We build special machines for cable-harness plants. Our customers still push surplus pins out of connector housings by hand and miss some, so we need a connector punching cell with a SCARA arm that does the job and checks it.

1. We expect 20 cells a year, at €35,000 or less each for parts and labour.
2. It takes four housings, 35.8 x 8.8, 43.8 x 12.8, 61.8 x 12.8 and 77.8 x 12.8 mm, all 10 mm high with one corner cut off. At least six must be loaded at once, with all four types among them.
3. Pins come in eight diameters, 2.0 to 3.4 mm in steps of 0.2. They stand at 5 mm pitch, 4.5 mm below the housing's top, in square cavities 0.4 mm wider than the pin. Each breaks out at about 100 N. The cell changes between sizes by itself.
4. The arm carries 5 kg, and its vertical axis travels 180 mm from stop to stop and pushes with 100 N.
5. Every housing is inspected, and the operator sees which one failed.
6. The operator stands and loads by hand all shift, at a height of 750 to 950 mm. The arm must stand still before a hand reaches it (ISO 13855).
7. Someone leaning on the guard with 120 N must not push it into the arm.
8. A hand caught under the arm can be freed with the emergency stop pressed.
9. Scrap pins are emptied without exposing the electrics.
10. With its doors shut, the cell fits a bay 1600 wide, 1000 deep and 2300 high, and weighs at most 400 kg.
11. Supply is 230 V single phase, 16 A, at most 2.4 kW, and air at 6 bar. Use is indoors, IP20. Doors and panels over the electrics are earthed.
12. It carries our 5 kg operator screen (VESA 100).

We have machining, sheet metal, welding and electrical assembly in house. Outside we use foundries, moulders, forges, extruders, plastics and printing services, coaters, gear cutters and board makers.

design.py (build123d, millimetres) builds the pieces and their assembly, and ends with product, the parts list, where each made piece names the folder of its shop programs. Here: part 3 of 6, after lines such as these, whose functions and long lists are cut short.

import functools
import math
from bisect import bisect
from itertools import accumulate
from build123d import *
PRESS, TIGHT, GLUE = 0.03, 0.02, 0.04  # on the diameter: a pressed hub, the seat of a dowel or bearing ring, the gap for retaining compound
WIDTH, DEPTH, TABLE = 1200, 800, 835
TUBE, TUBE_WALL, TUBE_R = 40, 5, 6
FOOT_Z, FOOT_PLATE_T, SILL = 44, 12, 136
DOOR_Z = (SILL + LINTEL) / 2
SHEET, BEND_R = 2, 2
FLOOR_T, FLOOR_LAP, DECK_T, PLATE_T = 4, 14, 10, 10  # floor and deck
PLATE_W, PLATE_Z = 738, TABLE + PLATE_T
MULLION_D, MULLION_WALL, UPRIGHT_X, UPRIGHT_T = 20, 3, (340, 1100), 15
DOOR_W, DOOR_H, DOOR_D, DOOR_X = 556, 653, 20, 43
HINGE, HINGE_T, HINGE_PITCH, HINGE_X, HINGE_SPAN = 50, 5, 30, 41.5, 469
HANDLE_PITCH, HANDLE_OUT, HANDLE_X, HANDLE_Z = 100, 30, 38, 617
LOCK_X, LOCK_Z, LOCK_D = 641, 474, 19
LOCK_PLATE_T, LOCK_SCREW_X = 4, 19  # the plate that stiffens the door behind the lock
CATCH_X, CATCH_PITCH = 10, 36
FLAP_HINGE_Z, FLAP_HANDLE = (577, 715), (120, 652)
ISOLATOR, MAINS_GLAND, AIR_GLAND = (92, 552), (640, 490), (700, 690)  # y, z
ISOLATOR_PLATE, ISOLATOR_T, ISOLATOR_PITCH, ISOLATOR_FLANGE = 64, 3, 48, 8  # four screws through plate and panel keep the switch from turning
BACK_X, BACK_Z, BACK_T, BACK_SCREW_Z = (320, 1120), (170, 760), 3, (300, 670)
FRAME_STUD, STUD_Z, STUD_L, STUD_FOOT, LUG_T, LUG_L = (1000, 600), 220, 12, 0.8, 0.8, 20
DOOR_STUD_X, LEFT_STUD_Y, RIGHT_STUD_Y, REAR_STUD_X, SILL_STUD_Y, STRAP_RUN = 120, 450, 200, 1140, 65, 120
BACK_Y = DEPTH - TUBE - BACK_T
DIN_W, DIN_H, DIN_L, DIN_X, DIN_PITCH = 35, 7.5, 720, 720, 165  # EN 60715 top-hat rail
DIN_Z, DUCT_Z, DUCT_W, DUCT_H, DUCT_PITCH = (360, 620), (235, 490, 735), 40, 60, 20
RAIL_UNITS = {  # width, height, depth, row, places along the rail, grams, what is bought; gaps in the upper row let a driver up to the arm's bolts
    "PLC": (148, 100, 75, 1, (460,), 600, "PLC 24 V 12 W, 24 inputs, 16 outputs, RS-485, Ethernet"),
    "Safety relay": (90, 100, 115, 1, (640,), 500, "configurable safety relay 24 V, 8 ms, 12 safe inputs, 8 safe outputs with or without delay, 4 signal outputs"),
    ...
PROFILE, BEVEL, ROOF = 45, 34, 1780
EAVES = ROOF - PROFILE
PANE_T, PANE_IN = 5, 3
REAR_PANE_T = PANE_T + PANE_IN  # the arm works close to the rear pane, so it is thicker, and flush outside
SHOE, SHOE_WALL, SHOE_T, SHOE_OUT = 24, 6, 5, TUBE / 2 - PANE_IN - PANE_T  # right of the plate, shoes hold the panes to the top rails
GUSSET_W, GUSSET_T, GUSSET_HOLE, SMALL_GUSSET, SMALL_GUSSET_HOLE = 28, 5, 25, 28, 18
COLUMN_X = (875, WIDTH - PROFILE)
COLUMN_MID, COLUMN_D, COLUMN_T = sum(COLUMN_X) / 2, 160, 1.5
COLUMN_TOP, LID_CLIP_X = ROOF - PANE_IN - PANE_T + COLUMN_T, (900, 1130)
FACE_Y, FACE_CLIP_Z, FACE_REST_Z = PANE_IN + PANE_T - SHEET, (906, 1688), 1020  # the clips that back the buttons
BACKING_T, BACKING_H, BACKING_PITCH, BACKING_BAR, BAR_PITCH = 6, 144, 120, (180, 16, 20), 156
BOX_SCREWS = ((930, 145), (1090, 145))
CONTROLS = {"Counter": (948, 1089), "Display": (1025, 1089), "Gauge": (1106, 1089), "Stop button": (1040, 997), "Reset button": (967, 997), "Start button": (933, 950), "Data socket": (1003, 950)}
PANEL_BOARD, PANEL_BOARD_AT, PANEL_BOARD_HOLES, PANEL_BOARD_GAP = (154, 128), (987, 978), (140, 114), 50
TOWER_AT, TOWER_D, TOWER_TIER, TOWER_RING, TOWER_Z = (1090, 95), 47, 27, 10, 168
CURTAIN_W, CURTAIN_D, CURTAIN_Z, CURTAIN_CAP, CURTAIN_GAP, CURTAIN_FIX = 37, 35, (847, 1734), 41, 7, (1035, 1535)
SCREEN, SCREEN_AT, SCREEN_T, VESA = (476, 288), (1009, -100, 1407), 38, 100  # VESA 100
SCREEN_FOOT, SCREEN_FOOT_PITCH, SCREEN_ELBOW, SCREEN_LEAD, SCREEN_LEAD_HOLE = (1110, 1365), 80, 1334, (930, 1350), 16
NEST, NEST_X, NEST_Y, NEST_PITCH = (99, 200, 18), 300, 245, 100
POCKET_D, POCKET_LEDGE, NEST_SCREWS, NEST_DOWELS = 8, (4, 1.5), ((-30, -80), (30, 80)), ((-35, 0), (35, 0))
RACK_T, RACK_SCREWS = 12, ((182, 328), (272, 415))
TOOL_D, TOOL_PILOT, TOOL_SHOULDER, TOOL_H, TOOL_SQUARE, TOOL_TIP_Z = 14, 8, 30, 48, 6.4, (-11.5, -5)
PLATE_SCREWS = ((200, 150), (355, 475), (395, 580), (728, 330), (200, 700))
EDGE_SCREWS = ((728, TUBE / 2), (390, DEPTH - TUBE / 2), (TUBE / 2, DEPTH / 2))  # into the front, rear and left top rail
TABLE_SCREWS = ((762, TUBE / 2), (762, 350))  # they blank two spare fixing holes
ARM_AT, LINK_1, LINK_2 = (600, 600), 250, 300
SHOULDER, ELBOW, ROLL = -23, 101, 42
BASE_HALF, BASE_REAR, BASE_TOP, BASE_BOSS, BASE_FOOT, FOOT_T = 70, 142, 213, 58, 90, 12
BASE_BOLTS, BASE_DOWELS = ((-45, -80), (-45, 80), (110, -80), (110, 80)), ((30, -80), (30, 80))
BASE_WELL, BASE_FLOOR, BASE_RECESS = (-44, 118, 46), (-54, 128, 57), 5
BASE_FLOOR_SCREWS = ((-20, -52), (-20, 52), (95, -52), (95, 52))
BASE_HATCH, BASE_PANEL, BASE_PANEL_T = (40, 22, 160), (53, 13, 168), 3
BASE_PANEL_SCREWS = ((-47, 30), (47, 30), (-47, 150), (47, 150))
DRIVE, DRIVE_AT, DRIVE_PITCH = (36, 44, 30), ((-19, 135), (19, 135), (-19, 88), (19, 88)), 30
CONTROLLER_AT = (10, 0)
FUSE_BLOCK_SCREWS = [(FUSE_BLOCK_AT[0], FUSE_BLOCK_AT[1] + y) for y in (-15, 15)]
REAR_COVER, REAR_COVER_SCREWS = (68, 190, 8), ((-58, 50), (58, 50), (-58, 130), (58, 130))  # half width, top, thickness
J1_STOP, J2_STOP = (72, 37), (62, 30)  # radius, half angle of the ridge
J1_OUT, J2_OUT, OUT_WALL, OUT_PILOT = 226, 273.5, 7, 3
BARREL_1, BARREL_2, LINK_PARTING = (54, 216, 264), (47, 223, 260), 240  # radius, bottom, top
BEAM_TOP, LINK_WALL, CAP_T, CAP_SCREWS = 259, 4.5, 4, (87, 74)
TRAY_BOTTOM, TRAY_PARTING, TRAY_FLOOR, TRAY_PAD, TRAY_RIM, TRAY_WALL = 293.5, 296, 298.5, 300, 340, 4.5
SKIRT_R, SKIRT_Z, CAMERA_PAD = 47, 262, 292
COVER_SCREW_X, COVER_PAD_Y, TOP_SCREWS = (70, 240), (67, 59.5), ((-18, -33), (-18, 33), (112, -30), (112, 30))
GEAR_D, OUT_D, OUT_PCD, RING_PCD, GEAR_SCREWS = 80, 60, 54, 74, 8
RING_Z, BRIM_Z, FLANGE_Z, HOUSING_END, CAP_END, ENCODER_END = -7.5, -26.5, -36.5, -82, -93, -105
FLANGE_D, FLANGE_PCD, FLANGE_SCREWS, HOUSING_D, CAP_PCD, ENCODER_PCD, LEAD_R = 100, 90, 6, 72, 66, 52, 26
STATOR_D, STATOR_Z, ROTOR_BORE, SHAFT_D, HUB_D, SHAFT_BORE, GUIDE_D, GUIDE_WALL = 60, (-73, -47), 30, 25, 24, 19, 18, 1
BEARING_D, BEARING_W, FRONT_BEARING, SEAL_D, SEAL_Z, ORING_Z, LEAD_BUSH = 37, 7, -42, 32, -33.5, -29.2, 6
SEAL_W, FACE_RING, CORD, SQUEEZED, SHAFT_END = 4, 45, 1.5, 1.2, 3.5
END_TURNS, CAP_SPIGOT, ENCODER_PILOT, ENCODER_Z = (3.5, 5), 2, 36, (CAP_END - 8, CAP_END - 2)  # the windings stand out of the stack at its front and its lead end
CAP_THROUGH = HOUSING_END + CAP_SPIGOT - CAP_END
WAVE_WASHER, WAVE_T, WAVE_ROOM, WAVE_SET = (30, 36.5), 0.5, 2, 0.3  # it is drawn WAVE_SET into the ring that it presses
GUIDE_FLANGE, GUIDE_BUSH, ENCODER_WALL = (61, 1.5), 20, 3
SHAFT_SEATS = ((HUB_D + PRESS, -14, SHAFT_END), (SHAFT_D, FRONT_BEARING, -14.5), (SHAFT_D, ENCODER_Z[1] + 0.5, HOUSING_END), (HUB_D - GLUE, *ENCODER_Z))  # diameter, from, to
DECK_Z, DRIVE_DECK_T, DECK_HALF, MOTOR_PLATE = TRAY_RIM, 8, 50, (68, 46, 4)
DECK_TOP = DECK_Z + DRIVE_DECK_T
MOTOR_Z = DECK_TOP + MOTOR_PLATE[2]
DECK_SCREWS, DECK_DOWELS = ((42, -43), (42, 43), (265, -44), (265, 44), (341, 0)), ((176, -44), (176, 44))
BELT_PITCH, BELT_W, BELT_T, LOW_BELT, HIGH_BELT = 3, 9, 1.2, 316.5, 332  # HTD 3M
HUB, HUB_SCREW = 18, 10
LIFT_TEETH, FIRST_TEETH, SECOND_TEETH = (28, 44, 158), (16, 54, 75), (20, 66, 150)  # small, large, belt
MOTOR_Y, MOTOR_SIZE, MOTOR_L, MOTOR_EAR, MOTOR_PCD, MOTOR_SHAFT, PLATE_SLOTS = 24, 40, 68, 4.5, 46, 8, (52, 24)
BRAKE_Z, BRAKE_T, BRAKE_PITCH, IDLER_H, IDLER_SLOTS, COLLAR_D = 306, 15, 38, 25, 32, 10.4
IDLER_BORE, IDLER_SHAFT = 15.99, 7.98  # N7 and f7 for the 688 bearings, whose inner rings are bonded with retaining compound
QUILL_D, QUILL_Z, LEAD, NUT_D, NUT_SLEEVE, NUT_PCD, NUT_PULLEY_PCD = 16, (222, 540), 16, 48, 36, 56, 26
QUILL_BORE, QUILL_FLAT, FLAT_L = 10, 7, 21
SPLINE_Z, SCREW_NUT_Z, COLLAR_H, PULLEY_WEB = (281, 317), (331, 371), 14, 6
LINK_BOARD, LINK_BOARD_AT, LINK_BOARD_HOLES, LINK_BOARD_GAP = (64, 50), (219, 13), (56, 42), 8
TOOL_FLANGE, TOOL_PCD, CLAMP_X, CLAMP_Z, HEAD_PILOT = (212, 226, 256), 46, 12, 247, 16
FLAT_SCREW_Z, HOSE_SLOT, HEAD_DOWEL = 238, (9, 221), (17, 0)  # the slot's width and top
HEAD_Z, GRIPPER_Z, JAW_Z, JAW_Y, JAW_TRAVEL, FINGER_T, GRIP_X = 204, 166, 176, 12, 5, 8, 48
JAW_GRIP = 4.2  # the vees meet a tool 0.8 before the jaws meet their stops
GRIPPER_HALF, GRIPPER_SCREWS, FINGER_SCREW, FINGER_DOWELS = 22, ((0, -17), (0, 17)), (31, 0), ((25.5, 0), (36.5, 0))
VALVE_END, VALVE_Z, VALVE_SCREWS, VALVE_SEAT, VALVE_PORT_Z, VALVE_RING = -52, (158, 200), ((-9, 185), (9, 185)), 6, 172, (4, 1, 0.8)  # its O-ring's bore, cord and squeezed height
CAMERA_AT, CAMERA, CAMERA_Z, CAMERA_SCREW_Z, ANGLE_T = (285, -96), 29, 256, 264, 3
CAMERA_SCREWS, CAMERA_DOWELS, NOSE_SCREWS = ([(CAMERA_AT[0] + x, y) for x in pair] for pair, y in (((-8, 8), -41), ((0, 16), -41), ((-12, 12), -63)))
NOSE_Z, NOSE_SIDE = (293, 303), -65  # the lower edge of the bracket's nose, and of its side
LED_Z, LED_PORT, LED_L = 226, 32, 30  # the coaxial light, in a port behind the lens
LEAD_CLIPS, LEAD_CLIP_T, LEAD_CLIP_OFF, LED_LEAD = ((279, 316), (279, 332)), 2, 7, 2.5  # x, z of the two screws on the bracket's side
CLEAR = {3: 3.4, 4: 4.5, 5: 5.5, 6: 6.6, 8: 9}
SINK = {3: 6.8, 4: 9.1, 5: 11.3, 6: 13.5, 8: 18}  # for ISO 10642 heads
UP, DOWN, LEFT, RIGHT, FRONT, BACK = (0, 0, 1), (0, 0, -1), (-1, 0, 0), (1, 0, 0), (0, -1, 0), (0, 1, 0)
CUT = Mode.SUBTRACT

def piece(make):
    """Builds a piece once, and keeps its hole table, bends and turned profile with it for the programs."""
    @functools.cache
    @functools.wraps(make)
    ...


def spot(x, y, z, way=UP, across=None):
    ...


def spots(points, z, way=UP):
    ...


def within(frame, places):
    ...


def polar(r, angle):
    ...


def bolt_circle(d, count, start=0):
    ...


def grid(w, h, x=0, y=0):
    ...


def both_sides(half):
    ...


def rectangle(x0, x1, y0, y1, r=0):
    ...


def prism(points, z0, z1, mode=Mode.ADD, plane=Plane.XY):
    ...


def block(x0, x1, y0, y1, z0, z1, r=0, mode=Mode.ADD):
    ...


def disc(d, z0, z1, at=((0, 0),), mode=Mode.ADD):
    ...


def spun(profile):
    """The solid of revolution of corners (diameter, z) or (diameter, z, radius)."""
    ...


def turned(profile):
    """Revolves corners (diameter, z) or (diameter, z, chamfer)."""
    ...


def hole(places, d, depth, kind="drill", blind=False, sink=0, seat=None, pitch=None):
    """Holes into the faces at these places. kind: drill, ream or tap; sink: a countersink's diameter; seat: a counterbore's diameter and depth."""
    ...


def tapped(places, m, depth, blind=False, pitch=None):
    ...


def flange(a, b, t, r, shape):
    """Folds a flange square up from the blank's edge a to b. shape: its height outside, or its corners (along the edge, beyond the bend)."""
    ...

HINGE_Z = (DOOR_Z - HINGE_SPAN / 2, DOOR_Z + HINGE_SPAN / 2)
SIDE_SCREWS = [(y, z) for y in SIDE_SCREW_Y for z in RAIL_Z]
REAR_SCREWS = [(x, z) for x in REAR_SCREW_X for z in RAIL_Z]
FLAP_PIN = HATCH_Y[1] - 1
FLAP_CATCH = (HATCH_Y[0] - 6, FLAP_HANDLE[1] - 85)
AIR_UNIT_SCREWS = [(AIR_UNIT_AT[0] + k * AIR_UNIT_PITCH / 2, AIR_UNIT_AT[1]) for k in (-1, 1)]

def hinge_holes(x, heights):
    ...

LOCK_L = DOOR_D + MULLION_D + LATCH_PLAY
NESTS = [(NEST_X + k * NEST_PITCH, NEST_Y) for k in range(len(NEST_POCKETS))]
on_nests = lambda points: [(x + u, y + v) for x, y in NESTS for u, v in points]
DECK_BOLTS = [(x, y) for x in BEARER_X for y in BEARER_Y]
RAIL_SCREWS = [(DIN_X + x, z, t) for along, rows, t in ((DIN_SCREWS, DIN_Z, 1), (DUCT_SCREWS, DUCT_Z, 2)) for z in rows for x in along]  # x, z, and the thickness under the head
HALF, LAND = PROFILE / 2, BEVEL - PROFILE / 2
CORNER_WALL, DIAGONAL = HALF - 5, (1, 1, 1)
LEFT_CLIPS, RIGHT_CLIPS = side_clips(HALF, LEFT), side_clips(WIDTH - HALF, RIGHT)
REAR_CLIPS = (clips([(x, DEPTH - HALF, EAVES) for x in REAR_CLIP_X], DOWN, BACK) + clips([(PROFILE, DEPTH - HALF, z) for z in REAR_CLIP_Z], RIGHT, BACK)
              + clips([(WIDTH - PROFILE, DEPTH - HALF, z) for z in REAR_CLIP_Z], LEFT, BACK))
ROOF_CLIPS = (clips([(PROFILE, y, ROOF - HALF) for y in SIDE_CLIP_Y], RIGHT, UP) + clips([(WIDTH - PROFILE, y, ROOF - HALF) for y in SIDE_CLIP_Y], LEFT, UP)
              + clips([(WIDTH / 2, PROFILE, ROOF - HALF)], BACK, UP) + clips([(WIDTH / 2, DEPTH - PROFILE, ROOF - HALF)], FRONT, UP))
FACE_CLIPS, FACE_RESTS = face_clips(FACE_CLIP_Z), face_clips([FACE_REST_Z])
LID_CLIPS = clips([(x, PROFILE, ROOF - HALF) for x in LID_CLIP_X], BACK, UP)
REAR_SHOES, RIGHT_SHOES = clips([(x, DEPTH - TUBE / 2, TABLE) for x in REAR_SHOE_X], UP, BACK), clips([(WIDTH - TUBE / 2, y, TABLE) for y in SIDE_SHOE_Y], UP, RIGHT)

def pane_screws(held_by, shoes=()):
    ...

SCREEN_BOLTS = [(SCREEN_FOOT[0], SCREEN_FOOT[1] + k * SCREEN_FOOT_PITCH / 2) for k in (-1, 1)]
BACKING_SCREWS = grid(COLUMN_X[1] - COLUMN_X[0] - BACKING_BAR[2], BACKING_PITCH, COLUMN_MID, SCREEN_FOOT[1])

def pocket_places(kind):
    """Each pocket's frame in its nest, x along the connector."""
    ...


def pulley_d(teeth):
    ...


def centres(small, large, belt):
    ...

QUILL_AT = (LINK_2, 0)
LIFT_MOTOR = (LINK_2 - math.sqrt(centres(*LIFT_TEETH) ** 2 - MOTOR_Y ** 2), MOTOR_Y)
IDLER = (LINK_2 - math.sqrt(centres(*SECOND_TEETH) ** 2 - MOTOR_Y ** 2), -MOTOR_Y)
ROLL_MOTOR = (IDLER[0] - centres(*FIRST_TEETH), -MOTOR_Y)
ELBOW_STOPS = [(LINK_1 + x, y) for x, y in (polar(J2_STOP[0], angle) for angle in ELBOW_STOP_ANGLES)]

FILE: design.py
@piece
def make_end_cap():
    """The rear bearing's outer ring slides in it, against a wave washer; a pilot outside centres the encoder."""
    face, floor, seat, pilot = HOUSING_END + CAP_SPIGOT, HOUSING_END - BEARING_W - WAVE_ROOM, BEARING_D + TIGHT, ENCODER_PILOT - 0.05
    with BuildPart() as part:
        turned([(seat, face, 0.5), (STATOR_D, face, 0.5), (STATOR_D, HOUSING_END), (HOUSING_D - 0.4, HOUSING_END), (HOUSING_D - 0.4, CAP_END, 0.5), (pilot, CAP_END), (pilot, CAP_END - 1, 0.3),
                (SHAFT_D + 4, CAP_END - 1), (SHAFT_D + 4, floor), (seat, floor)])
        hole(spots(bolt_circle(CAP_PCD, 4, 45), CAP_END, DOWN), CLEAR[3], HOUSING_END - CAP_END)
        tapped(spots(bolt_circle(ENCODER_PCD, 2, 90), CAP_END, DOWN), 3, CAP_THROUGH)
        hole(spots([(LEAD_R, 0)], CAP_END, DOWN), LEAD_BUSH, CAP_THROUGH)
    return part.part


@piece
def make_wave_washer():
    """Three waves, from its seat at z = 0."""
    rise = (WAVE_ROOM + WAVE_SET - WAVE_T) / 2
    rims = [Edge.make_spline([Vector(*polar(d / 2, a), rise * (1 - math.cos(math.radians(3 * a)))) for a in range(0, 360, 10)], periodic=True) for d in WAVE_WASHER]
    with BuildPart() as part:
        add(Solid.extrude(Face.make_surface_from_curves(*rims), (0, 0, WAVE_T)))
    return part.part


@piece
def make_rotor_shaft(stock=0):
    """stock: what is left on the seats' diameters for grinding."""
    hub, seat, _, tail = (d + stock for d, _, _ in SHAFT_SEATS)
    with BuildPart() as part:
        turned([(SHAFT_BORE, SHAFT_END, 0.3), (hub, SHAFT_END, 0.5), (hub, -14), (seat, -14.5), (seat, FRONT_BEARING), (28.5, FRONT_BEARING), (28.5, FRONT_BEARING - 2), (33, FRONT_BEARING - 2), (33, STATOR_Z[1]),
                (ROTOR_BORE - GLUE, STATOR_Z[1]), (ROTOR_BORE - GLUE, STATOR_Z[0]), (28.5, STATOR_Z[0] - 1), (28.5, HOUSING_END), (seat, HOUSING_END), (seat, ENCODER_Z[1] + 0.5), (tail, ENCODER_Z[1]), (tail, ENCODER_Z[0], 0.5), (SHAFT_BORE, ENCODER_Z[0], 0.3)])
    return part.part


@piece
def make_ring(bore, d, z0, z1):
    """A plain ring: a spacer, seal, washer, magnet ring or threaded insert."""
    with BuildPart() as part:
        disc(d, z0, z1)
        disc(bore, z0, z1, mode=CUT)
    return part.part


@piece
def make_race(seat, gap, width):
    """A bearing's ring, from the diameter of its seat to that of the gap; balls and shields are left off"""
    with BuildPart() as part:
        turned([(seat, 0, 0.3), (seat, width, 0.3), (gap, width), (gap, 0)])
    return part.part


@piece
def make_guide_tube():
    """Keeps the harness off the rotor: its flange lies under the output screws, its far end runs in a bush."""
    with BuildPart() as part:
        with BuildSketch(Plane.XY.offset(ENCODER_END - 1)):
            Circle(GUIDE_D / 2)
            Circle(GUIDE_D / 2 - GUIDE_WALL, mode=CUT)
        extrude(amount=OUT_WALL + GUIDE_FLANGE[1] - ENCODER_END + 1)
    return part.part


@piece
def make_guide_flange():
    d, t = GUIDE_FLANGE
    with BuildPart() as part:
        disc(d, 0, t)
        hole([spot(0, 0, t)], GUIDE_D + 0.1, t)
        hole(spots(bolt_circle(OUT_PCD, GEAR_SCREWS), t), CLEAR[3], t)
    return part.part


@piece
def make_guide_bush():
    bore = GUIDE_D + 0.08
    with BuildPart() as part:
        turned([(bore, -1), (GUIDE_BUSH + 6, -1), (GUIDE_BUSH + 6, 0), (GUIDE_BUSH, 0), (GUIDE_BUSH, ENCODER_WALL, 0.2), (bore, ENCODER_WALL, 0.5)])
    return part.part


@piece
def make_bush(d, t):
    """A rubber cable bush for a hole of d; its lip springs out behind a wall t thick."""
    with BuildPart() as part:
        turned([(d - 1.6, 1), (d + 1.5, 1), (d + 1.5, 0), (d, 0), (d, -t), (d + 1.2, -t), (d - 0.4, -t - 1.5), (d - 1.6, -t - 1.5)])
    return part.part


@piece
def make_stator():
    rear, front = STATOR_Z
    with BuildPart() as part:
        turned([(38.8, rear), (41, rear), (41, rear - END_TURNS[1], 1.5), (54, rear - END_TURNS[1], 1.5), (54, rear), (STATOR_D, rear, 0.5),
                (STATOR_D, front, 0.5), (54, front), (54, front + END_TURNS[0], 1.5), (41, front + END_TURNS[0], 1.5), (41, front), (38.8, front)])
    return part.part


@piece
def make_flexspline():
    with BuildPart() as part:
        turned([(42.2, -1), (43.2, -1), (43.2, BRIM_Z + 0.6), (62, BRIM_Z + 0.6), (62, BRIM_Z + 3), (GEAR_D - 0.02, BRIM_Z + 3), (GEAR_D - 0.02, BRIM_Z), (65.98, BRIM_Z), (65.98, BRIM_Z - 1.5), (60, BRIM_Z - 1.5), (60, BRIM_Z), (42.2, BRIM_Z)])
        hole(spots(bolt_circle(RING_PCD, GEAR_SCREWS, 22.5), BRIM_Z + 3), CLEAR[3], 3)
    return part.part


@piece
def make_output_bearing_outer():
    with BuildPart() as part:
        turned([(62.1, RING_Z), (GEAR_D - 0.02, RING_Z, 0.3), (GEAR_D - 0.02, BRIM_Z + 3), (62.1, BRIM_Z + 3), (62.1, -18.5), (68.1, -15.5), (62.1, -12.5)])
        hole(spots(bolt_circle(RING_PCD, GEAR_SCREWS, 22.5), RING_Z), CLEAR[3], RING_Z - BRIM_Z - 3)
    return part.part


@piece
def make_output_bearing_inner():
    with BuildPart() as part:
        turned([(46, -7), (62, -7), (62, -12.5), (68, -15.5), (62, -18.5), (62, -22.5), (46, -22.5)])
    return part.part


@piece
def make_circular_spline():
    with BuildPart() as part:
        turned([(43.4, 0), (OUT_D - 0.02, 0, 0.3), (OUT_D - 0.02, -7), (43.4, -7)])
        tapped(spots(bolt_circle(OUT_PCD, GEAR_SCREWS), 0), 3, 7)
    return part.part


@piece
def make_wave_generator():
    """Drawn round, and the splines without their teeth"""
    with BuildPart() as part:
        turned([(HUB_D, -1), (42, -1), (42, -8), (31, -8), (31, -14), (HUB_D, -14)])
        tapped(spots(bolt_circle(36.5, 2), -1), 3, 7)  # for a puller
    return part.part


@piece
def make_encoder_head():
    with BuildPart() as part:
        block(-5, 5, -30, 30, CAP_END - 2, CAP_END, 4)
        disc(44, ENCODER_END, CAP_END)
        disc(ENCODER_PILOT, ENCODER_END + ENCODER_WALL, CAP_END, mode=CUT)
        disc(GUIDE_BUSH, ENCODER_END, CAP_END, mode=CUT)
        hole(spots(bolt_circle(ENCODER_PCD, 2, 90), CAP_END - 2, DOWN), CLEAR[3], 2)
    return part.part


@piece
def make_o_ring(bore, cord):
    with BuildPart() as part:
        Torus((bore + cord) / 2, cord / 2)
    return part.part


# ======== Quill and its drives
def teeth(count, z0, z1):
    """Cuts the gaps of an HTD 3M pulley."""
    r = pulley_d(count) / 2
    with BuildSketch(Plane.XY.offset(z0)) as gaps:
        with PolarLocations(r + 0.8, count):
            SlotOverall(4, 2)
    extrude(gaps.sketch, z1 - z0, mode=CUT)


def set_screw_place(d, z):
    return spot(d / 2, 0, z, RIGHT)


@piece
def make_drive_deck():
    plan = [(346.5, 19, 5), (311, DECK_HALF - 1, 15), (270, DECK_HALF), (34, DECK_HALF, 4), (34, 30, 4), (46, 14, 12)]
    with BuildPart() as part:
        prism(both_sides(plan), DECK_Z, DECK_TOP)
        with BuildSketch(Plane.XY.offset(DECK_Z)):
            with Locations(ROLL_MOTOR, IDLER):
                SlotOverall(27, 23)
            with Locations(LIFT_MOTOR):
                RectangleRounded(36, 47, 6)
            with Locations(*((ROLL_MOTOR[0], ROLL_MOTOR[1] + k * BRAKE_PITCH / 2) for k in (-1, 1))):  # for the roll brake's spacers
                SlotOverall(10, 7)
        extrude(amount=DRIVE_DECK_T, mode=CUT)
        hole(spots([QUILL_AT], DECK_TOP), NUT_D, DRIVE_DECK_T, "bore")
        hole(spots(DECK_SCREWS, DECK_TOP), CLEAR[5], DRIVE_DECK_T)
        hole(spots(DECK_DOWELS, DECK_TOP), 4 + TIGHT, DRIVE_DECK_T, "ream")
        tapped(spots([*grid(*PLATE_SLOTS, *ROLL_MOTOR), *grid(*PLATE_SLOTS, *LIFT_MOTOR), *((IDLER[0], IDLER[1] + k * IDLER_SLOTS / 2) for k in (-1, 1)), *((LINK_2 + x, y) for x, y in bolt_circle(NUT_PCD, 4, 45))], DECK_TOP), 4, DRIVE_DECK_T)
        tapped(spots(grid(*LINK_BOARD_HOLES, *LINK_BOARD_AT), DECK_TOP), 3, DRIVE_DECK_T)
        tapped([spot(x, way * DECK_HALF, DECK_Z + DRIVE_DECK_T / 2, (0, way, 0)) for x in COVER_SCREW_X for way in (-1, 1)], 3, 7, True)
    return part.part


@piece
def make_motor_plate():
    w, h, t = MOTOR_PLATE
    with BuildPart() as part:
        with BuildSketch():
            RectangleRounded(w, h, 3)
            Circle(15.1, mode=CUT)
            with Locations(*grid(*PLATE_SLOTS)):
                SlotOverall(7.5, CLEAR[4], mode=CUT)  # the belt is tensioned along these
        extrude(amount=t)
        tapped(spots(bolt_circle(MOTOR_PCD, 2, 45), t), 4, t)
        tapped(spots(bolt_circle(BRAKE_PITCH, 2, 90), t), 3, t)
    return part.part


@piece
def make_servo_case():
    half = MOTOR_SIZE / 2
    with BuildPart() as part:
        block(-half, half, -half, half, 0, MOTOR_EAR, 2)
        prism([(x * a, y * b) for (x, y), order in zip(((1, 1), (-1, 1), (-1, -1), (1, -1)), (1, -1, 1, -1)) for a, b in ((half, 7), (7, half))[::order]], MOTOR_EAR, MOTOR_L - 16)
        disc(MOTOR_SIZE - 2, MOTOR_L - 16, MOTOR_L)  # the encoder's cap
        block(-half - 6, -half + 4, -7, 7, 26, 50, 1)  # sockets for power and encoder
        disc(30, -2.5, 0)
        disc(MOTOR_SHAFT + 0.06, -2.5, 60, mode=CUT)
        disc(20.6, 10, 44, mode=CUT)
        hole(spots(bolt_circle(MOTOR_PCD, 2, 45), MOTOR_EAR), CLEAR[4], MOTOR_EAR)
    return part.part


@piece
def make_servo_rotor():
    with BuildPart() as part:
        disc(MOTOR_SHAFT, -25, 58)
        disc(20, 10.05, 43.95)
        block(MOTOR_SHAFT / 2 - 0.5, 5, -5, 5, -25, -5, mode=CUT)
    return part.part


@piece
def make_stock_pulley(count, hub, rims):
    """A stock pulley, its belt line at z = 0; its hub and each of its flanges: 1 above, -1 below."""
    d = pulley_d(count)
    with BuildPart() as part:
        disc(d, -5.5, 5.5)
        teeth(count, -5.5, 5.5)
        for way in rims:
            disc(d + 4, 6 * way - 0.5, 6 * way + 0.5)
        if hub:
            disc(HUB, *sorted((hub * 5.5, hub * 13.5)))
        disc(MOTOR_SHAFT, -14, 14, mode=CUT)
        across = HUB if hub else d
        tapped([set_screw_place(across, hub * HUB_SCREW)], 3, (across - MOTOR_SHAFT + 1) / 2)
    return part.part


@piece
def make_brake_pulley(count):
    """On the lift or roll motor; its square end drives the brake's disc."""
    d, end = pulley_d(count), BRAKE_Z + 4 - HIGH_BELT
    rim = [(d + 3.5, 5.5), (d + 3.5, 7), (HUB, 7)] if d > HUB else [(HUB, 5.5)]  # a small pulley's hub is its flange
    with BuildPart() as part:
        turned([(0, end), (11, end, 0.5), (11, -5.5), (d, -5.5), (d, 5.5), *rim, (HUB, 13.5, 0.5), (0, 13.5)])
        teeth(count, -5.5, 5.5)
        with BuildSketch(Plane.XY.offset(end)):
            Circle(7)
            Rectangle(8, 8, mode=CUT)
        extrude(amount=11, mode=CUT)
        hole([spot(0, 0, 13.5)], MOTOR_SHAFT, 19, "ream", True)
        tapped([set_screw_place(HUB, HUB_SCREW)], 3, 5.5)
    return part.part


@piece
def make_nut_pulley(count, outer):
    """Caps a quill nut's sleeve, whose end lies at z = 0; outer: its flange is at the outer face, or else at the nut's side, with a lead-in for the belt at the face."""
    d, top, end = pulley_d(count), PULLEY_WEB, -6.5
    side = [(d, end), (d, top - 1.5), (d + 4, top - 1.5), (d + 4, top)] if outer else [(d + 3, end), (d + 3, end + 1.3), (d, end + 1.3), (d, top, 1)]
    with BuildPart() as part:
        turned([(QUILL_D + 1, 0), (NUT_SLEEVE, 0), (NUT_SLEEVE, end, 0.4), *side, (QUILL_D + 1, top)])
        teeth(count, *(p[1] for p in side if p[0] == d))
        hole(spots(bolt_circle(NUT_PULLEY_PCD, 4), top), CLEAR[3], top, seat=(6, 3.2))
    return part.part


@piece
def make_belt(small, large, belt):
    """From the small pulley at the origin to the large one on +x; its teeth, which would lie in the pulleys' gaps, are left off"""
    span = centres(small, large, belt)
    def loop(more):
        a, b = pulley_d(small) / 2 + more, pulley_d(large) / 2 + more
        angle = 90 + math.degrees(math.asin((b - a) / span))
        p, q = [Vector(*polar(a, k)) for k in (angle, 180, -angle)], [Vector(span, 0) + Vector(*polar(b, k)) for k in (-angle, 0, angle)]
        return Wire([Edge.make_three_point_arc(*p), Edge.make_line(p[2], q[0]), Edge.make_three_point_arc(*q), Edge.make_line(q[2], p[0])])
    with BuildPart() as part:
        extrude(Face(loop(BELT_T), [loop(0)]), BELT_W / 2, both=True)
    return part.part


@piece
def make_brake_body():
    with BuildPart() as part:
        disc(46, 0, BRAKE_T)
        disc(14, 0, BRAKE_T, mode=CUT)
        disc(31, 8.9, 12.1, mode=CUT)
        hole(spots(bolt_circle(BRAKE_PITCH, 2, 90), BRAKE_T), CLEAR[3], BRAKE_T)
    return part.part


@piece
def make_brake_disc():
    with BuildPart() as part:
        disc(30, 9, 12)
        block(-4.03, 4.03, -4.03, 4.03, 9, 12, mode=CUT)
    return part.part


@piece
def make_idler_housing():
    with BuildPart() as part:
        turned([(IDLER_BORE, 1, 0.3), (19, 1), (19, 0), (44, 0, 0.5), (44, 5, 0.5), (22, 5), (22, IDLER_H - 1, 0.5), (IDLER_BORE, IDLER_H - 1, 0.3)])
        with BuildSketch():
            with Locations((0, -IDLER_SLOTS / 2), (0, IDLER_SLOTS / 2)):
                SlotOverall(7.5, CLEAR[4])
        extrude(amount=5, mode=CUT)
    return part.part


@piece
def make_flanged_ring():
    with BuildPart() as part:
        turned([(12.5, 0), (18, 0), (18, 1), (16, 1), (16, 5), (12.5, 5)])
    return part.part

@piece
def make_countershaft():
    """z = 0 is the deck's top."""
    end = LOW_BELT - 13.5 - DECK_TOP
    with BuildPart() as part:
        turned([(0, end), (IDLER_SHAFT, end, 0.5), (IDLER_SHAFT, -2.5), (COLLAR_D, -2.5), (COLLAR_D, 0), (IDLER_SHAFT, 0), (IDLER_SHAFT, IDLER_H), (6, IDLER_H), (6, IDLER_H + 0.8), (IDLER_SHAFT, IDLER_H + 0.8), (IDLER_SHAFT, IDLER_H + 3, 0.5), (0, IDLER_H + 3)])
        block(MOTOR_SHAFT / 2 - 0.5, 6, -5, 5, end, -3, mode=CUT)
    return part.part


@piece
def make_e_clip():
    with BuildPart() as part:
        disc(12, 0, 0.7)
        disc(6, 0, 0.7, mode=CUT)
        prism([(0, -2.6), (1.5, -2.6), (7, -4), (7, 4), (1.5, 2.6), (0, 2.6)], 0, 0.7, CUT)
    return part.part


@piece
def make_quill():
    """Its helical ball track is left off"""
    with BuildPart() as part:
        turned([(QUILL_BORE, QUILL_Z[0]), (QUILL_D - 0.02, QUILL_Z[0], 0.5), (QUILL_D - 0.02, QUILL_Z[1], 0.5), (QUILL_BORE, QUILL_Z[1], 1)])  # 16 h7
        disc(2.5, *QUILL_Z, bolt_circle(QUILL_D, 4, 45), CUT)
        block(-5, 5, -QUILL_D, -QUILL_FLAT, QUILL_Z[0], QUILL_Z[0] + FLAT_L, mode=CUT)  # the roll's zero
    return part.part


@piece
def make_nut_sleeve(z0, z1, race, splined):
    """The turning part of a quill nut; its ball rows are drawn as a ridge and, in the spline nut, as four ribs."""
    with BuildPart() as part:
        turned([(QUILL_D + 0.04, z0), (NUT_SLEEVE - 0.02, z0, 0.3), (NUT_SLEEVE - 0.02, race - 3), (41, race), (NUT_SLEEVE - 0.02, race + 3), (NUT_SLEEVE - 0.02, z1, 0.3), (QUILL_D + 0.04, z1)])
        if splined:
            disc(2.44, z0, z1, bolt_circle(QUILL_D, 4, 45))
        tapped(spots(bolt_circle(NUT_PULLEY_PCD, 4), *((z1, UP) if splined else (z0, DOWN))), 3, 7)
    return part.part


@piece
def make_nut_ring(z0, z1, race, seat):
    """The fixed outer ring of a quill nut, with its flange on the face at seat."""
    with BuildPart() as part:
        turned([(NUT_SLEEVE + 0.06, z0), (NUT_D - 0.02, z0, 0.5), (NUT_D - 0.02, z1), (NUT_SLEEVE + 0.06, z1), (NUT_SLEEVE + 0.06, race + 3), (41.08, race), (NUT_SLEEVE + 0.06, race - 3)])
        add(spun([(NUT_D - 2, seat), (64, seat), (64, seat + 5), (NUT_D - 2, seat + 5)]))
        hole(spots(bolt_circle(NUT_PCD, 4, 45), seat + 5), CLEAR[4], 5)
    return part.part


@piece
def make_stop_collar():
    with BuildPart() as part:
        turned([(QUILL_D - 0.02, 0), (30, 0, 1), (30, COLLAR_H, 1), (QUILL_D - 0.02, COLLAR_H)])
        block(0, 16, -0.6, 0.6, 0, COLLAR_H, mode=CUT)
        hole([spot(11.5, -12, COLLAR_H / 2, FRONT)], CLEAR[3], 11.4, seat=(5.8, 8))
        tapped([spot(11.5, 0.6, COLLAR_H / 2, FRONT)], 3, 11)
    return part.part


@piece
def make_board(w, h, holes):
    with BuildPart() as part:
        prism(rectangle(-w / 2, w / 2, -h / 2, h / 2), 0, 1.6)
        hole(spots(grid(*holes), 1.6), 3.2, 1.6)
    return part.part


@piece
def make_link_board():
    return make_board.__wrapped__(*LINK_BOARD, LINK_BOARD_HOLES)


# ======== Head and camera
@piece
def make_tool_flange():
    z0, z1, z2 = TOOL_FLANGE
    with BuildPart() as part:
        turned([(QUILL_BORE, z0 - 2), (HEAD_PILOT - 0.05, z0 - 2, 0.4), (HEAD_PILOT - 0.05, z0), (60, z0, 0.5), (60, z1, 3), (32, z1), (32, z2, 1), (QUILL_D, z2, 0.5), (QUILL_D, QUILL_Z[0]), (QUILL_BORE, QUILL_Z[0])])
        block(-17, 17, -0.75, 0.75, z1 + 6, z2, mode=CUT)
        hole(spots(bolt_circle(TOOL_PCD, 4, 45), z1), CLEAR[4], z1 - z0, seat=(7.5, 5))
        hole([spot(x, -16, CLAMP_Z, FRONT) for x in (-CLAMP_X, CLAMP_X)], CLEAR[4], 15.25, seat=(7.5, 12))
        tapped([spot(x, 0.75, CLAMP_Z, FRONT) for x in (-CLAMP_X, CLAMP_X)], 4, 12.5)
        tapped([spot(0, -16, FLAT_SCREW_Z, FRONT)], 4, 9)
        block(-40, HOSE_SLOT[0] / 2, -HOSE_SLOT[0] / 2, HOSE_SLOT[0] / 2, z0 - 2, HOSE_SLOT[1], 4, CUT)  # hose and lead leave the quill here
        hole(spots([HEAD_DOWEL], z0, DOWN), 4 + TIGHT, 7, "ream", True)
    return part.part


@piece
def make_head_plate():
    top, t = TOOL_FLANGE[0], TOOL_FLANGE[0] - HEAD_Z
    with BuildPart() as part:
        prism(rectangle(-24, 24, -24, 24, 6), HEAD_Z, top)
        hole([spot(0, 0, top)], HEAD_PILOT, t, "bore")
        tapped(spots(bolt_circle(TOOL_PCD, 4, 45), top), 4, t)
        hole(spots(GRIPPER_SCREWS, top), CLEAR[4], t, sink=SINK[4])
        hole(spots([HEAD_DOWEL], top), 4 - TIGHT, t, "ream")
    return part.part


@piece
def make_gripper_body():
    with BuildPart() as part:
        block(-GRIPPER_HALF, GRIPPER_HALF, -GRIPPER_HALF, GRIPPER_HALF, GRIPPER_Z, HEAD_Z, 3)
        add(spun([(0, HEAD_Z), (HEAD_PILOT - 0.04, HEAD_Z), (HEAD_PILOT - 0.04, HEAD_Z + 3, 0.5), (0, HEAD_Z + 3)]))
        for way in (-1, 1):
            y0, y1 = sorted((way * (JAW_Y - 5 - JAW_TRAVEL), way * (JAW_Y + 5)))
            block(12, 18, y0, y1, JAW_Z - 3.03, JAW_Z + 13.03, mode=CUT)
            block(18, 22, y0, y1, JAW_Z - 0.03, JAW_Z + 10.03, mode=CUT)
            block(-22, 8, way * 20, way * 22, 190, 194, mode=CUT)  # sensor grooves
        tapped(spots(GRIPPER_SCREWS, HEAD_Z), 4, 9)
        hole(spots([HEAD_DOWEL], HEAD_Z), 4 + TIGHT, 7, "ream", True)
        tapped([spot(-GRIPPER_HALF, y, z, LEFT) for y, z in VALVE_SCREWS], 3, 8)
        hole([spot(-GRIPPER_HALF, 0, VALVE_PORT_Z, LEFT)], 2.5, 10)  # its air port
        tapped([spot(-14, -22, 176, FRONT)], 3, 8)
    return part.part


@piece
def make_gripper_jaw():
    with BuildPart() as part:
        block(12.03, 17.97, -5, 5, -3, 13)
        block(17, 40, -5, 5, 0, 10)
        tapped(spots([FINGER_SCREW], 0, DOWN), 4, 10)
        hole(spots(FINGER_DOWELS, 0, DOWN), 3 + TIGHT, 10, "ream")
    return part.part


@piece
def make_finger():
    """Its vee takes one corner of a tool's square shank."""
    face, apex = JAW_GRIP + 1 - JAW_Y, JAW_GRIP + TOOL_SQUARE / math.sqrt(2) - JAW_Y
    with BuildPart() as part:
        prism([(22.5, face, 1), (GRIP_X + face - apex, face), (GRIP_X, apex, 1.5), (GRIP_X - face + apex, face), (GRIP_X + 9, face, 1), (GRIP_X + 9, 2, 2), (39, 5, 5), (22.5, 5, 1)], -FINGER_T / 2, FINGER_T / 2)
        hole([spot(GRIP_X, apex - 1, FINGER_T / 2)], 3, FINGER_T)
        hole(spots([FINGER_SCREW], FINGER_T / 2), CLEAR[4], FINGER_T)
        hole(spots(FINGER_DOWELS, FINGER_T / 2), 3 - TIGHT, FINGER_T, "ream")
    return part.part


@piece
def make_gripper_valve():
    """Flanged on the gripper's port over an O-ring; hose and lead plug in on top."""
    bore, cord, squeezed = VALVE_RING
    with BuildPart() as part:
        block(VALVE_END, -GRIPPER_HALF, -15, 15, *VALVE_Z, 2)
        with Locations((VALVE_END + 6, -9, VALVE_Z[1])):  # the exhaust's silencer
            add(spun([(0, 0), (8, 0), (8, 3), (6, 3), (6, 12, 1), (0, 12)]))
        hole([spot(VALVE_END, y, z, LEFT) for y, z in VALVE_SCREWS], CLEAR[3], -GRIPPER_HALF - VALVE_END, seat=(6, VALVE_SEAT))
        hole([spot(-GRIPPER_HALF, 0, VALVE_PORT_Z, RIGHT)], 2.5, 10, seat=(bore + 2 * cord, squeezed))
    return part.part


@piece
def make_tool_sensor():
    with BuildPart() as part:
        block(-7, 7, -9, 14, 0, 7, 1.5)
        hole([spot(0, 0, 7)], CLEAR[3], 7)
    return part.part


LEAD_CLIP_SEATS = [spot(x, NOSE_SIDE, z, FRONT, RIGHT) for x, z in LEAD_CLIPS]


@piece
def make_nose_bracket():
    """Its foot is screwed on top of the camera angle."""
    x0, x1, top = CAMERA_AT[0] - 19, CAMERA_AT[0] + 19, TRAY_RIM - 0.5
    with BuildPart() as part:
        prism([(359, 22, 2), (355, 22), (355, -24, 6), (314, -56.5, 10), (x0, -57.5), (x0, NOSE_SIDE, 2), (315, NOSE_SIDE, 8), (359, -27, 6)], NOSE_Z[0], top)
        prism([(x0, NOSE_Z[0]), (352, NOSE_Z[0]), (344, NOSE_Z[1]), (x0, NOSE_Z[1])], 0, 70, CUT, Plane.XZ)
        block(x0, x1, -68.5, -57.5, CAMERA_PAD, NOSE_Z[1] + 2, 2)
        hole(spots(NOSE_SCREWS, CAMERA_PAD, DOWN), 4, 7)
        hole(LEAD_CLIP_SEATS, 4, 5.5)
    return part.part


@piece
def make_lead_clip():
    r = LED_LEAD / 2 + 1
    with BuildPart() as part:
        prism([(4, 0), (4, LEAD_CLIP_T), (r - LEAD_CLIP_OFF, LEAD_CLIP_T), (r - LEAD_CLIP_OFF, 2 * r, 2), (-r - LEAD_CLIP_OFF, 2 * r, 2), (-r - LEAD_CLIP_OFF, 0, 2)], -4, 4, plane=Plane.XZ)
        hole([spot(0, 0, LEAD_CLIP_T)], CLEAR[3], LEAD_CLIP_T)
        hole([spot(-LEAD_CLIP_OFF, 4, r, BACK)], LED_LEAD, 8)
    return part.part


CAMERA_FOOT = Pos(CAMERA_AT[0], 0, CAMERA_PAD) * Rot(180, 0, 0)


@piece
def make_camera_angle():
    """Screwed and dowelled straight on the outer link's machined pad."""
    half, r = 20, 4
    t, reach, drop = ANGLE_T, -CAMERA_AT[1] - CAMERA / 2, CAMERA_PAD
    on_pad = lambda points: spots([(x - CAMERA_AT[0], -y) for x, y in points], t)
    with BuildPart() as part:
        prism([(-half, 33, 3), (half, 33, 3), (half, reach - t - r), (-half, reach - t - r)], 0, t)
        flange((half, reach - t - r), (-half, reach - t - r), t, r, drop - CAMERA_Z - 1)
        hole(on_pad(CAMERA_SCREWS), CLEAR[4], t)
        hole(on_pad(NOSE_SCREWS), CLEAR[3], t)
        hole(on_pad(CAMERA_DOWELS), 3 + TIGHT, t, "ream")
        hole([spot(x, reach, drop - CAMERA_SCREW_Z, BACK) for x in (-10, 10)], CLEAR[3], t)
    return part.part


@piece
def make_camera():
    half = CAMERA / 2
    with BuildPart() as part:
        block(-half, half, -half, half, CAMERA_Z, CAMERA_Z + 42, 2)
        tapped([spot(0, 0, CAMERA_Z, DOWN)], 25.4, 5, pitch=0.794)  # C-mount
        tapped([spot(x, half, CAMERA_SCREW_Z, BACK) for x in (-10, 10)], 3, 6)
    return part.part


@piece
def make_camera_plugs():
    top = CAMERA_Z + 42
    with BuildPart() as part:
        block(-14, 14, -14, 14, top, top + 4, 2)
        block(-12, 2, -10, 8, top + 4, top + 28, 2)
        disc(10, top + 4, top + 24, [(8.5, 5)])
    return part.part


@piece
def make_lens_ring():
    with BuildPart() as part:
        turned([(0, CAMERA_Z + 4), (25.4, CAMERA_Z + 4), (25.4, CAMERA_Z), (45, CAMERA_Z, 1), (45, CAMERA_Z - 18, 1), (0, CAMERA_Z - 18)])
        with Locations(*(spot(0, 0, CAMERA_Z - 9, way) for way in (RIGHT, FRONT))):  # thumb screws that lock focus and iris
            add(spun([(0, 20), (3, 20), (3, 25), (7, 25), (7, 30, 0.5), (0, 30)]))
    return part.part


LED_SEAT = spot(-LED_PORT, 0, LED_Z, LEFT)


@piece
def make_lens():
    with BuildPart() as part:
        turned([(0, CAMERA_Z - 18), (40, CAMERA_Z - 18), (69, 190), (71, 186), (71, 158, 1.5), (62, 158), (62, 163), (0, 163)])
        with Locations(LED_SEAT):  # the port to its beam splitter
            add(spun([(0, -16), (16, -16), (16, 0), (0, 0)]))
            add(spun([(0, -12), (8, -12), (8, 0), (0, 0)]), mode=CUT)
    return part.part


@piece
def make_lens_light():
    with BuildPart() as part:
        turned([(0, -12), (8, -12), (8, 0), (20, 0, 1), *((d, z + rise) for z in range(8, LED_L - 4, 4) for d, rise in ((20, 0), (14, 0), (14, 2), (20, 2))), (20, LED_L, 1), (0, LED_L)])
    return part.part


def make_lift_pulley():
    return make_brake_pulley(LIFT_TEETH[0])


def make_roll_motor_pulley():
    return make_brake_pulley(FIRST_TEETH[0])


def make_screw_pulley():
    return make_nut_pulley(LIFT_TEETH[1], True)


def make_spline_pulley():
    return make_nut_pulley(SECOND_TEETH[1], False)


@piece
def make_arm_socket():
    with BuildPart() as part:
        turned([(0, -16), (19, -16), (19, -12), (22, -12), (22, 0), (27, 0), (27, 4), (20, 4), (20, 8, 1), (0, 8)])
    return part.part


@piece
def make_camera_socket():
    with BuildPart() as part:
        turned([(0, -14), (10, -14), (10, -10), (12, -10), (12, 0), (16, 0), (16, 3), (12, 3), (12, 8, 1), (0, 8)])
    return part.part


# ======== Places
CORNERS = grid(WIDTH - TUBE, DEPTH - TUBE, WIDTH / 2, DEPTH / 2)
LEFT_SIDE, RIGHT_SIDE = spot(-SHEET, 0, 0, RIGHT, BACK), spot(WIDTH, 0, 0, RIGHT, BACK)
REAR_SIDE, BACKPLATE, FACE = spot(0, DEPTH + SHEET, 0, FRONT, RIGHT), spot(0, BACK_Y + BACK_T, 0, FRONT, RIGHT), spot(0, FACE_Y + SHEET, 0, FRONT, RIGHT)
DOORS = spot(DOOR_X, 0, DOOR_Z, BACK, RIGHT), spot(WIDTH - DOOR_X, 0, DOOR_Z, BACK, LEFT)
HINGES = [*(spot(HINGE_X, 0, z, FRONT, RIGHT) for z in HINGE_Z), *(spot(WIDTH - HINGE_X, 0, z, FRONT, LEFT) for z in HINGE_Z), *(spot(-SHEET, FLAP_PIN, z, LEFT, FRONT) for z in FLAP_HINGE_Z)]
HANDLES = [*(spot(WIDTH / 2 + k * HANDLE_X, 0, HANDLE_Z, FRONT, RIGHT) for k in (-1, 1)), spot(-SHEET, *FLAP_HANDLE, LEFT, FRONT)]
CATCHES = [spot(WIDTH / 2 - CATCH_X, DOOR_D, LOCK_Z, FRONT, LEFT), spot(WIDTH / 2 + CATCH_X + 3, SHEET, LOCK_Z, BACK, RIGHT), spot(0, *FLAP_CATCH, RIGHT, BACK)]
LOCK = spot(LOCK_X, 0, LOCK_Z, FRONT, RIGHT)
POSTS = [Pos(x, y, TABLE) * Rot(0, 0, 90 * k) for k, (x, y) in enumerate(((HALF, HALF), (WIDTH - HALF, HALF), (WIDTH - HALF, DEPTH - HALF), (HALF, DEPTH - HALF)))]
ROOF_RAILS = [p * spot(HALF, 0, ROOF - HALF - TABLE, RIGHT, DOWN) for p in POSTS]
ROOF_CORNERS = [p * spot(0, 0, ROOF - HALF - TABLE, DOWN, BACK) for p in POSTS]
GUSSETS = [spot(HALF, PROFILE, PLATE_Z, UP, BACK), spot(COLUMN_X[1], HALF, TABLE, UP, LEFT), spot(COLUMN_X[1], DEPTH - HALF, TABLE, UP, LEFT), spot(PROFILE, DEPTH - HALF, PLATE_Z, UP, RIGHT), spot(COLUMN_X[0], HALF, TABLE, UP, RIGHT)]
TOP_GUSSET = spot(COLUMN_X[0], HALF, EAVES, DOWN, RIGHT)
CURTAIN_X = (PROFILE + CURTAIN_GAP + CURTAIN_W / 2, COLUMN_X[0] - PROFILE - CURTAIN_GAP - CURTAIN_W / 2)
BRACKETS = [*(spot(PROFILE, HALF, z, RIGHT, DOWN) for z in CURTAIN_FIX), *(spot(COLUMN_X[0] - PROFILE, HALF, z, LEFT, UP) for z in CURTAIN_FIX)]
BARS = spot(COLUMN_X[0], HALF, SCREEN_FOOT[1], RIGHT, DOWN), spot(COLUMN_X[1], HALF, SCREEN_FOOT[1], LEFT, UP)
BAR_NUTS = [b * Pos(k * BAR_PITCH / 2, 0, 0) for b in BARS for k in (-1, 1)]
HAMMER_NUTS = [*(g * spot(0, 0, GUSSET_HOLE, RIGHT, UP) for g in GUSSETS), TOP_GUSSET * spot(0, 0, SMALL_GUSSET_HOLE, RIGHT, UP), TOP_GUSSET * Pos(SMALL_GUSSET_HOLE, 0, 0), *BRACKETS, *BAR_NUTS]
PANE_CLIPS = LEFT_CLIPS + RIGHT_CLIPS + REAR_CLIPS + ROOF_CLIPS
CLIPS, SHOES = LID_CLIPS + PANE_CLIPS + FACE_CLIPS + FACE_RESTS, REAR_SHOES + RIGHT_SHOES
SKIN_STUDS = {"Left door": spot(DOOR_STUD_X, SHEET, STUD_Z, BACK, DOWN), "Right door": spot(WIDTH - DOOR_STUD_X, SHEET, STUD_Z, BACK, DOWN), "Left panel": spot(0, LEFT_STUD_Y, STUD_Z, RIGHT, DOWN),
              "Right panel": spot(WIDTH, RIGHT_STUD_Y, STUD_Z, LEFT, DOWN), "Rear panel": spot(REAR_STUD_X, DEPTH, STUD_Z, FRONT, DOWN)}
FLOOR_STUDS = [spot(x, y, SILL + FLOOR_T, UP, way) for x, y, way in ((DOOR_STUD_X, SILL_STUD_Y, RIGHT), (WIDTH - DOOR_STUD_X, SILL_STUD_Y, LEFT), (STRAP_RUN, LEFT_STUD_Y, LEFT),
               (WIDTH - STRAP_RUN, RIGHT_STUD_Y, RIGHT), (REAR_STUD_X, DEPTH - STRAP_RUN, BACK), (*FRAME_STUD, BACK))]  # one for each skin's strap, and the frame's own
STUDS = [*SKIN_STUDS.values(), *FLOOR_STUDS]
CONTROL = {name: FACE * Pos(*at, SHEET) for name, at in CONTROLS.items()}
TOWER, SCREEN_PLACE = Pos(*TOWER_AT, COLUMN_TOP), spot(*SCREEN_AT, FRONT, RIGHT)
PANEL_BOARD_PLACE = spot(PANEL_BOARD_AT[0], FACE_Y + SHEET + PANEL_BOARD_GAP, PANEL_BOARD_AT[1], BACK, LEFT)
rail_places = lambda name: [spot(x, BACK_Y - DIN_H, DIN_Z[RAIL_UNITS[name][3]], FRONT, RIGHT) for x in RAIL_UNITS[name][4]]
seats = lambda kind: within(Pos(*NESTS["ABCD".index(kind)], PLATE_Z + NEST[2] - POCKET_D), pocket_places(kind))

ARM = Pos(*ARM_AT, PLATE_Z)
INNER = ARM * Rot(0, 0, 180 + SHOULDER)
OUTER = INNER * Pos(LINK_1, 0, 0) * Rot(0, 0, ELBOW)
NUTS = OUTER * Pos(*QUILL_AT, 0)
HEAD = NUTS * Rot(0, 0, ROLL)
JOINTS = ARM * Pos(0, 0, J1_OUT), OUTER * Pos(0, 0, J2_OUT) * Rot(180, 0, 0) * Rot(0, 0, 30)
OUTPUTS = INNER * Pos(0, 0, J1_OUT), INNER * Pos(LINK_1, 0, J2_OUT) * Rot(180, 0, 0)
BASE_PANEL_PLACE = ARM * spot(BASE_REAR, 0, 0, RIGHT, BACK)
MOTORS = [OUTER * Pos(*at, MOTOR_Z) for at in (LIFT_MOTOR, ROLL_MOTOR)]
COUNTERSHAFT, BRAKES = OUTER * Pos(*IDLER, DECK_TOP), [OUTER * Pos(*at, BRAKE_Z) for at in (LIFT_MOTOR, ROLL_MOTOR)]
PULLEYS = [OUTER * Pos(*at, z) for at, z in ((LIFT_MOTOR, HIGH_BELT), (ROLL_MOTOR, HIGH_BELT), (IDLER, HIGH_BELT), (IDLER, LOW_BELT))]
NUT_PULLEYS = NUTS * Pos(0, 0, SCREW_NUT_Z[0]) * Rot(180, 0, 0), HEAD * Pos(0, 0, SPLINE_Z[1])
IDLER_BEARINGS = COUNTERSHAFT, COUNTERSHAFT * spot(0, 0, IDLER_H, DOWN)
COLLAR = HEAD * Pos(0, 0, QUILL_Z[1] - COLLAR_H)
CAMERA_PLACE, LINK_BOARD_PLACE = OUTER * Pos(*CAMERA_AT, 0), OUTER * Pos(*LINK_BOARD_AT, DECK_TOP + LINK_BOARD_GAP)
SENSOR = HEAD * spot(-14, -22, 176, FRONT, RIGHT)
JAWS = [HEAD * Pos(0, way * JAW_Y, JAW_Z) for way in (1, -1)]
belt_place = lambda a, b, z: OUTER * spot(*a, z, UP, Vector(*b) - Vector(*a))
each = lambda frames, places: [f * p for f in frames for p in places]
pair = lambda pitch: [(0, -pitch / 2), (0, pitch / 2)]
CAP, BUTTON, SUNK, GRUB = "ISO4762", "ISO7380", "ISO10642", "ISO4026"

SCREWS = {  # standard, size, length, places; those on the arm and the tooling are set with thread locker
    "Panel screw": (BUTTON, 5, 10, within(LEFT_SIDE, spots(SIDE_SCREWS, 0, DOWN)) + within(RIGHT_SIDE, spots(SIDE_SCREWS, SHEET)) + within(REAR_SIDE, spots(REAR_SCREWS, 0, DOWN))),
    "Frame hinge screw": (SUNK, 5, 16, each(HINGES, spots(hinge_holes(-HINGE_PITCH / 2, [0]), HINGE_T))),
    "Door hinge screw": (SUNK, 5, 16, each(HINGES, spots(hinge_holes(HINGE_PITCH / 2, [0]), HINGE_T))),
    "Handle screw": (BUTTON, 4, 10, each(HANDLES, spots(pair(HANDLE_PITCH), -SHEET, DOWN))),
    "Mullion screw": (BUTTON, 4, 30, within(CATCHES[0], spots(pair(CATCH_PITCH), -MULLION_D, DOWN))),
    "Catch screw": (BUTTON, 4, 10, each(CATCHES[1:], spots(pair(CATCH_PITCH), -SHEET, DOWN))),
    "Cam screw": (CAP, 4, 8, [LOCK * spot(0, 0, -LOCK_L - 3.8, DOWN)]),
    "Lock plate screw": (BUTTON, 4, 8, within(LOCK * Pos(LOCK_SCREW_X, 0, 0), spots(pair(CATCH_PITCH), 0))),
    "Air unit screw": (BUTTON, 5, 10, within(RIGHT_SIDE, spots(AIR_UNIT_SCREWS, 0, DOWN))),
    "Isolator screw": (BUTTON, 4, 12, within(RIGHT_SIDE, spots(grid(ISOLATOR_PITCH, ISOLATOR_PITCH, *ISOLATOR), SHEET + ISOLATOR_T))),
    "Deck bolt": (SUNK, 8, 50, spots(DECK_BOLTS, TABLE)),
    "Plate screw": (SUNK, 6, 20, spots(PLATE_SCREWS + EDGE_SCREWS, PLATE_Z)),
    "Table screw": (BUTTON, 5, 8, spots(TABLE_SCREWS, TABLE)),
    "Backplate screw": (BUTTON, 5, 12, within(BACKPLATE, spots([(x, z) for x in UPRIGHT_X for z in BACK_SCREW_Z], BACK_T))),
    "Rail screw": (BUTTON, 5, 12, within(BACKPLATE, [Pos(x, z, BACK_T + t) for x, z, t in RAIL_SCREWS])),
    "Nest screw": (CAP, 6, 20, spots(on_nests(NEST_SCREWS), PLATE_Z + NEST[2] - 7)),
    "Rack screw": (CAP, 6, 14, spots(RACK_SCREWS, PLATE_Z + RACK_T - 6.5)),
    "Gusset screw": (BUTTON, 5, 12, [g * Pos(GUSSET_HOLE, 0, GUSSET_T) for g in GUSSETS] + [n * Pos(0, 0, GUSSET_T) for n in HAMMER_NUTS[:7]]),
    "Corner screw": (BUTTON, 6, 20, [c * p for p in (spot(CORNER_WALL, 0, 0, LEFT), spot(0, CORNER_WALL, 0, FRONT), spot(0, 0, CORNER_WALL, DOWN)) for c in ROOF_CORNERS]),
    "Pane screw": (BUTTON, 5, 12, [p * Pos(0, 0, t) for held, shoes, t in ((LEFT_CLIPS + RIGHT_CLIPS + ROOF_CLIPS, RIGHT_SHOES, PANE_T), (FACE_CLIPS, (), SHEET), (LID_CLIPS, (), COLUMN_T)) for p in pane_screws(held, shoes)]),
    "Rear pane screw": (BUTTON, 5, 16, [p * Pos(0, 0, REAR_PANE_T) for p in pane_screws(REAR_CLIPS, REAR_SHOES)]),
    "Shoe screw": (BUTTON, 6, 10, [s * Pos(0, 0, SHOE_T) for s in SHOES]),
    "Bracket screw": (BUTTON, 5, 10, [b * Pos(0, 0, 2.5) for b in BRACKETS]),
    "Curtain screw": (BUTTON, 5, 10, [spot(x, CURTAIN_D + 3, z, BACK) for x in CURTAIN_X for z in CURTAIN_FIX]),
    "Box screw": (BUTTON, 5, 10, spots(BOX_SCREWS, TABLE + COLUMN_T)),
    "Panel board screw": (BUTTON, 3, 8, within(FACE, spots(grid(*PANEL_BOARD_HOLES, *PANEL_BOARD_AT), SHEET)) + within(PANEL_BOARD_PLACE, spots(grid(*PANEL_BOARD_HOLES), 1.6))),
    "Screen screw": (BUTTON, 4, 10, within(SCREEN_PLACE, spots(grid(VESA, VESA), -SCREEN_T - 3, DOWN))),
    "Screen arm screw": (CAP, 6, 16, within(FACE, spots(SCREEN_BOLTS, -BACKING_T, DOWN))),
    "Backing screw": (BUTTON, 6, 20, within(FACE, spots(BACKING_SCREWS, SHEET))),
    "Bar screw": (CAP, 5, 30, [n * Pos(0, 0, BACKING_BAR[2]) for n in BAR_NUTS]),
    "Base bolt": (CAP, 8, 30, within(ARM, spots(BASE_BOLTS, -PLATE_T - DECK_T, DOWN))),
    "Base floor screw": (BUTTON, 4, 10, within(ARM, spots(BASE_FLOOR_SCREWS, BASE_RECESS - SHEET, DOWN))),
    "Controller screw": (BUTTON, 3, 8, within(ARM, spots(grid(70, 64, *CONTROLLER_AT), BASE_RECESS - SHEET, DOWN))),
    "Fuse block screw": (BUTTON, 3, 8, within(ARM, spots(FUSE_BLOCK_SCREWS, BASE_RECESS - SHEET, DOWN))),
    "Rear cover screw": (BUTTON, 4, 16, within(BASE_PANEL_PLACE, spots(REAR_COVER_SCREWS, REAR_COVER[2]))),
    "Base panel screw": (BUTTON, 4, 10, within(BASE_PANEL_PLACE, spots(BASE_PANEL_SCREWS, BASE_PANEL_T))),
    "Drive screw": (BUTTON, 3, 8, within(BASE_PANEL_PLACE, spots([(y, z + k * DRIVE_PITCH / 2) for y, z in DRIVE_AT for k in (-1, 1)], BASE_PANEL_T))),
    "End cap screw": (CAP, 3, 20, each(JOINTS, spots(bolt_circle(CAP_PCD, 4, 45), CAP_END, DOWN))),
    "Encoder screw": (CAP, 3, 8, each(JOINTS, spots(bolt_circle(ENCODER_PCD, 2, 90), CAP_END - 2, DOWN))),
    "Reducer screw": (CAP, 3, 25, each(JOINTS, spots(bolt_circle(RING_PCD, GEAR_SCREWS, 22.5), RING_Z))),
    "Cartridge screw": (CAP, 4, 16, [j * p for j, z, way in zip(JOINTS, (BRIM_Z, FLANGE_Z), (UP, DOWN)) for p in spots(bolt_circle(FLANGE_PCD, FLANGE_SCREWS), z, way)]),
    "Output screw": (CAP, 3, 14, each(OUTPUTS, spots(bolt_circle(OUT_PCD, GEAR_SCREWS), OUT_WALL + GUIDE_FLANGE[1]))),
    "Hard stop screw": (CAP, 6, 10, within(INNER, [spot(J1_STOP[0], 0, BARREL_1[1], DOWN), *spots(ELBOW_STOPS, BARREL_2[2])])),
    "Shoulder cap screw": (SUNK, 3, 10, within(INNER, spots(bolt_circle(CAP_SCREWS[0], 3, 60), BARREL_1[2] + CAP_T))),
    "Elbow cap screw": (BUTTON, 3, 8, within(INNER * Pos(LINK_1, 0, 0), spots(bolt_circle(CAP_SCREWS[1], 3), BARREL_2[1] - SHEET, DOWN))),
    "Nut flange screw": (CAP, 4, 10, within(NUTS, [p for z in (TRAY_PAD, DECK_TOP) for p in spots(bolt_circle(NUT_PCD, 4, 45), z + 5)])),
    "Nut pulley screw": (CAP, 3, 8, each(NUT_PULLEYS, spots(bolt_circle(NUT_PULLEY_PCD, 4), PULLEY_WEB - 3.2))),
    "Motor screw": (CAP, 4, 8, each(MOTORS, spots(bolt_circle(MOTOR_PCD, 2, 45), MOTOR_EAR))),
    "Tension screw": (CAP, 4, 12, each(MOTORS, spots(grid(*PLATE_SLOTS), 0)) + within(COUNTERSHAFT, spots(pair(IDLER_SLOTS), 5))),
    "Set screw": (GRUB, 3, 5, [p * set_screw_place(HUB - 1, hub * HUB_SCREW) for p, hub in zip(PULLEYS, (1, 1, 0, -1))]),
    "Brake screw": (CAP, 3, 45, each(BRAKES, spots(pair(BRAKE_PITCH), 0, DOWN))),
    "Drive deck screw": (CAP, 5, 16, within(OUTER, spots(DECK_SCREWS, DECK_TOP))),
    "Link board screw": (BUTTON, 3, 16, within(LINK_BOARD_PLACE, spots(grid(*LINK_BOARD_HOLES), 1.6))),
    "Cover screw": (CAP, 3, 10, within(OUTER, [spot(x, way * (DECK_HALF + 5), DECK_Z + DRIVE_DECK_T / 2, (0, way, 0)) for way in (-1, 1) for x in COVER_SCREW_X])),
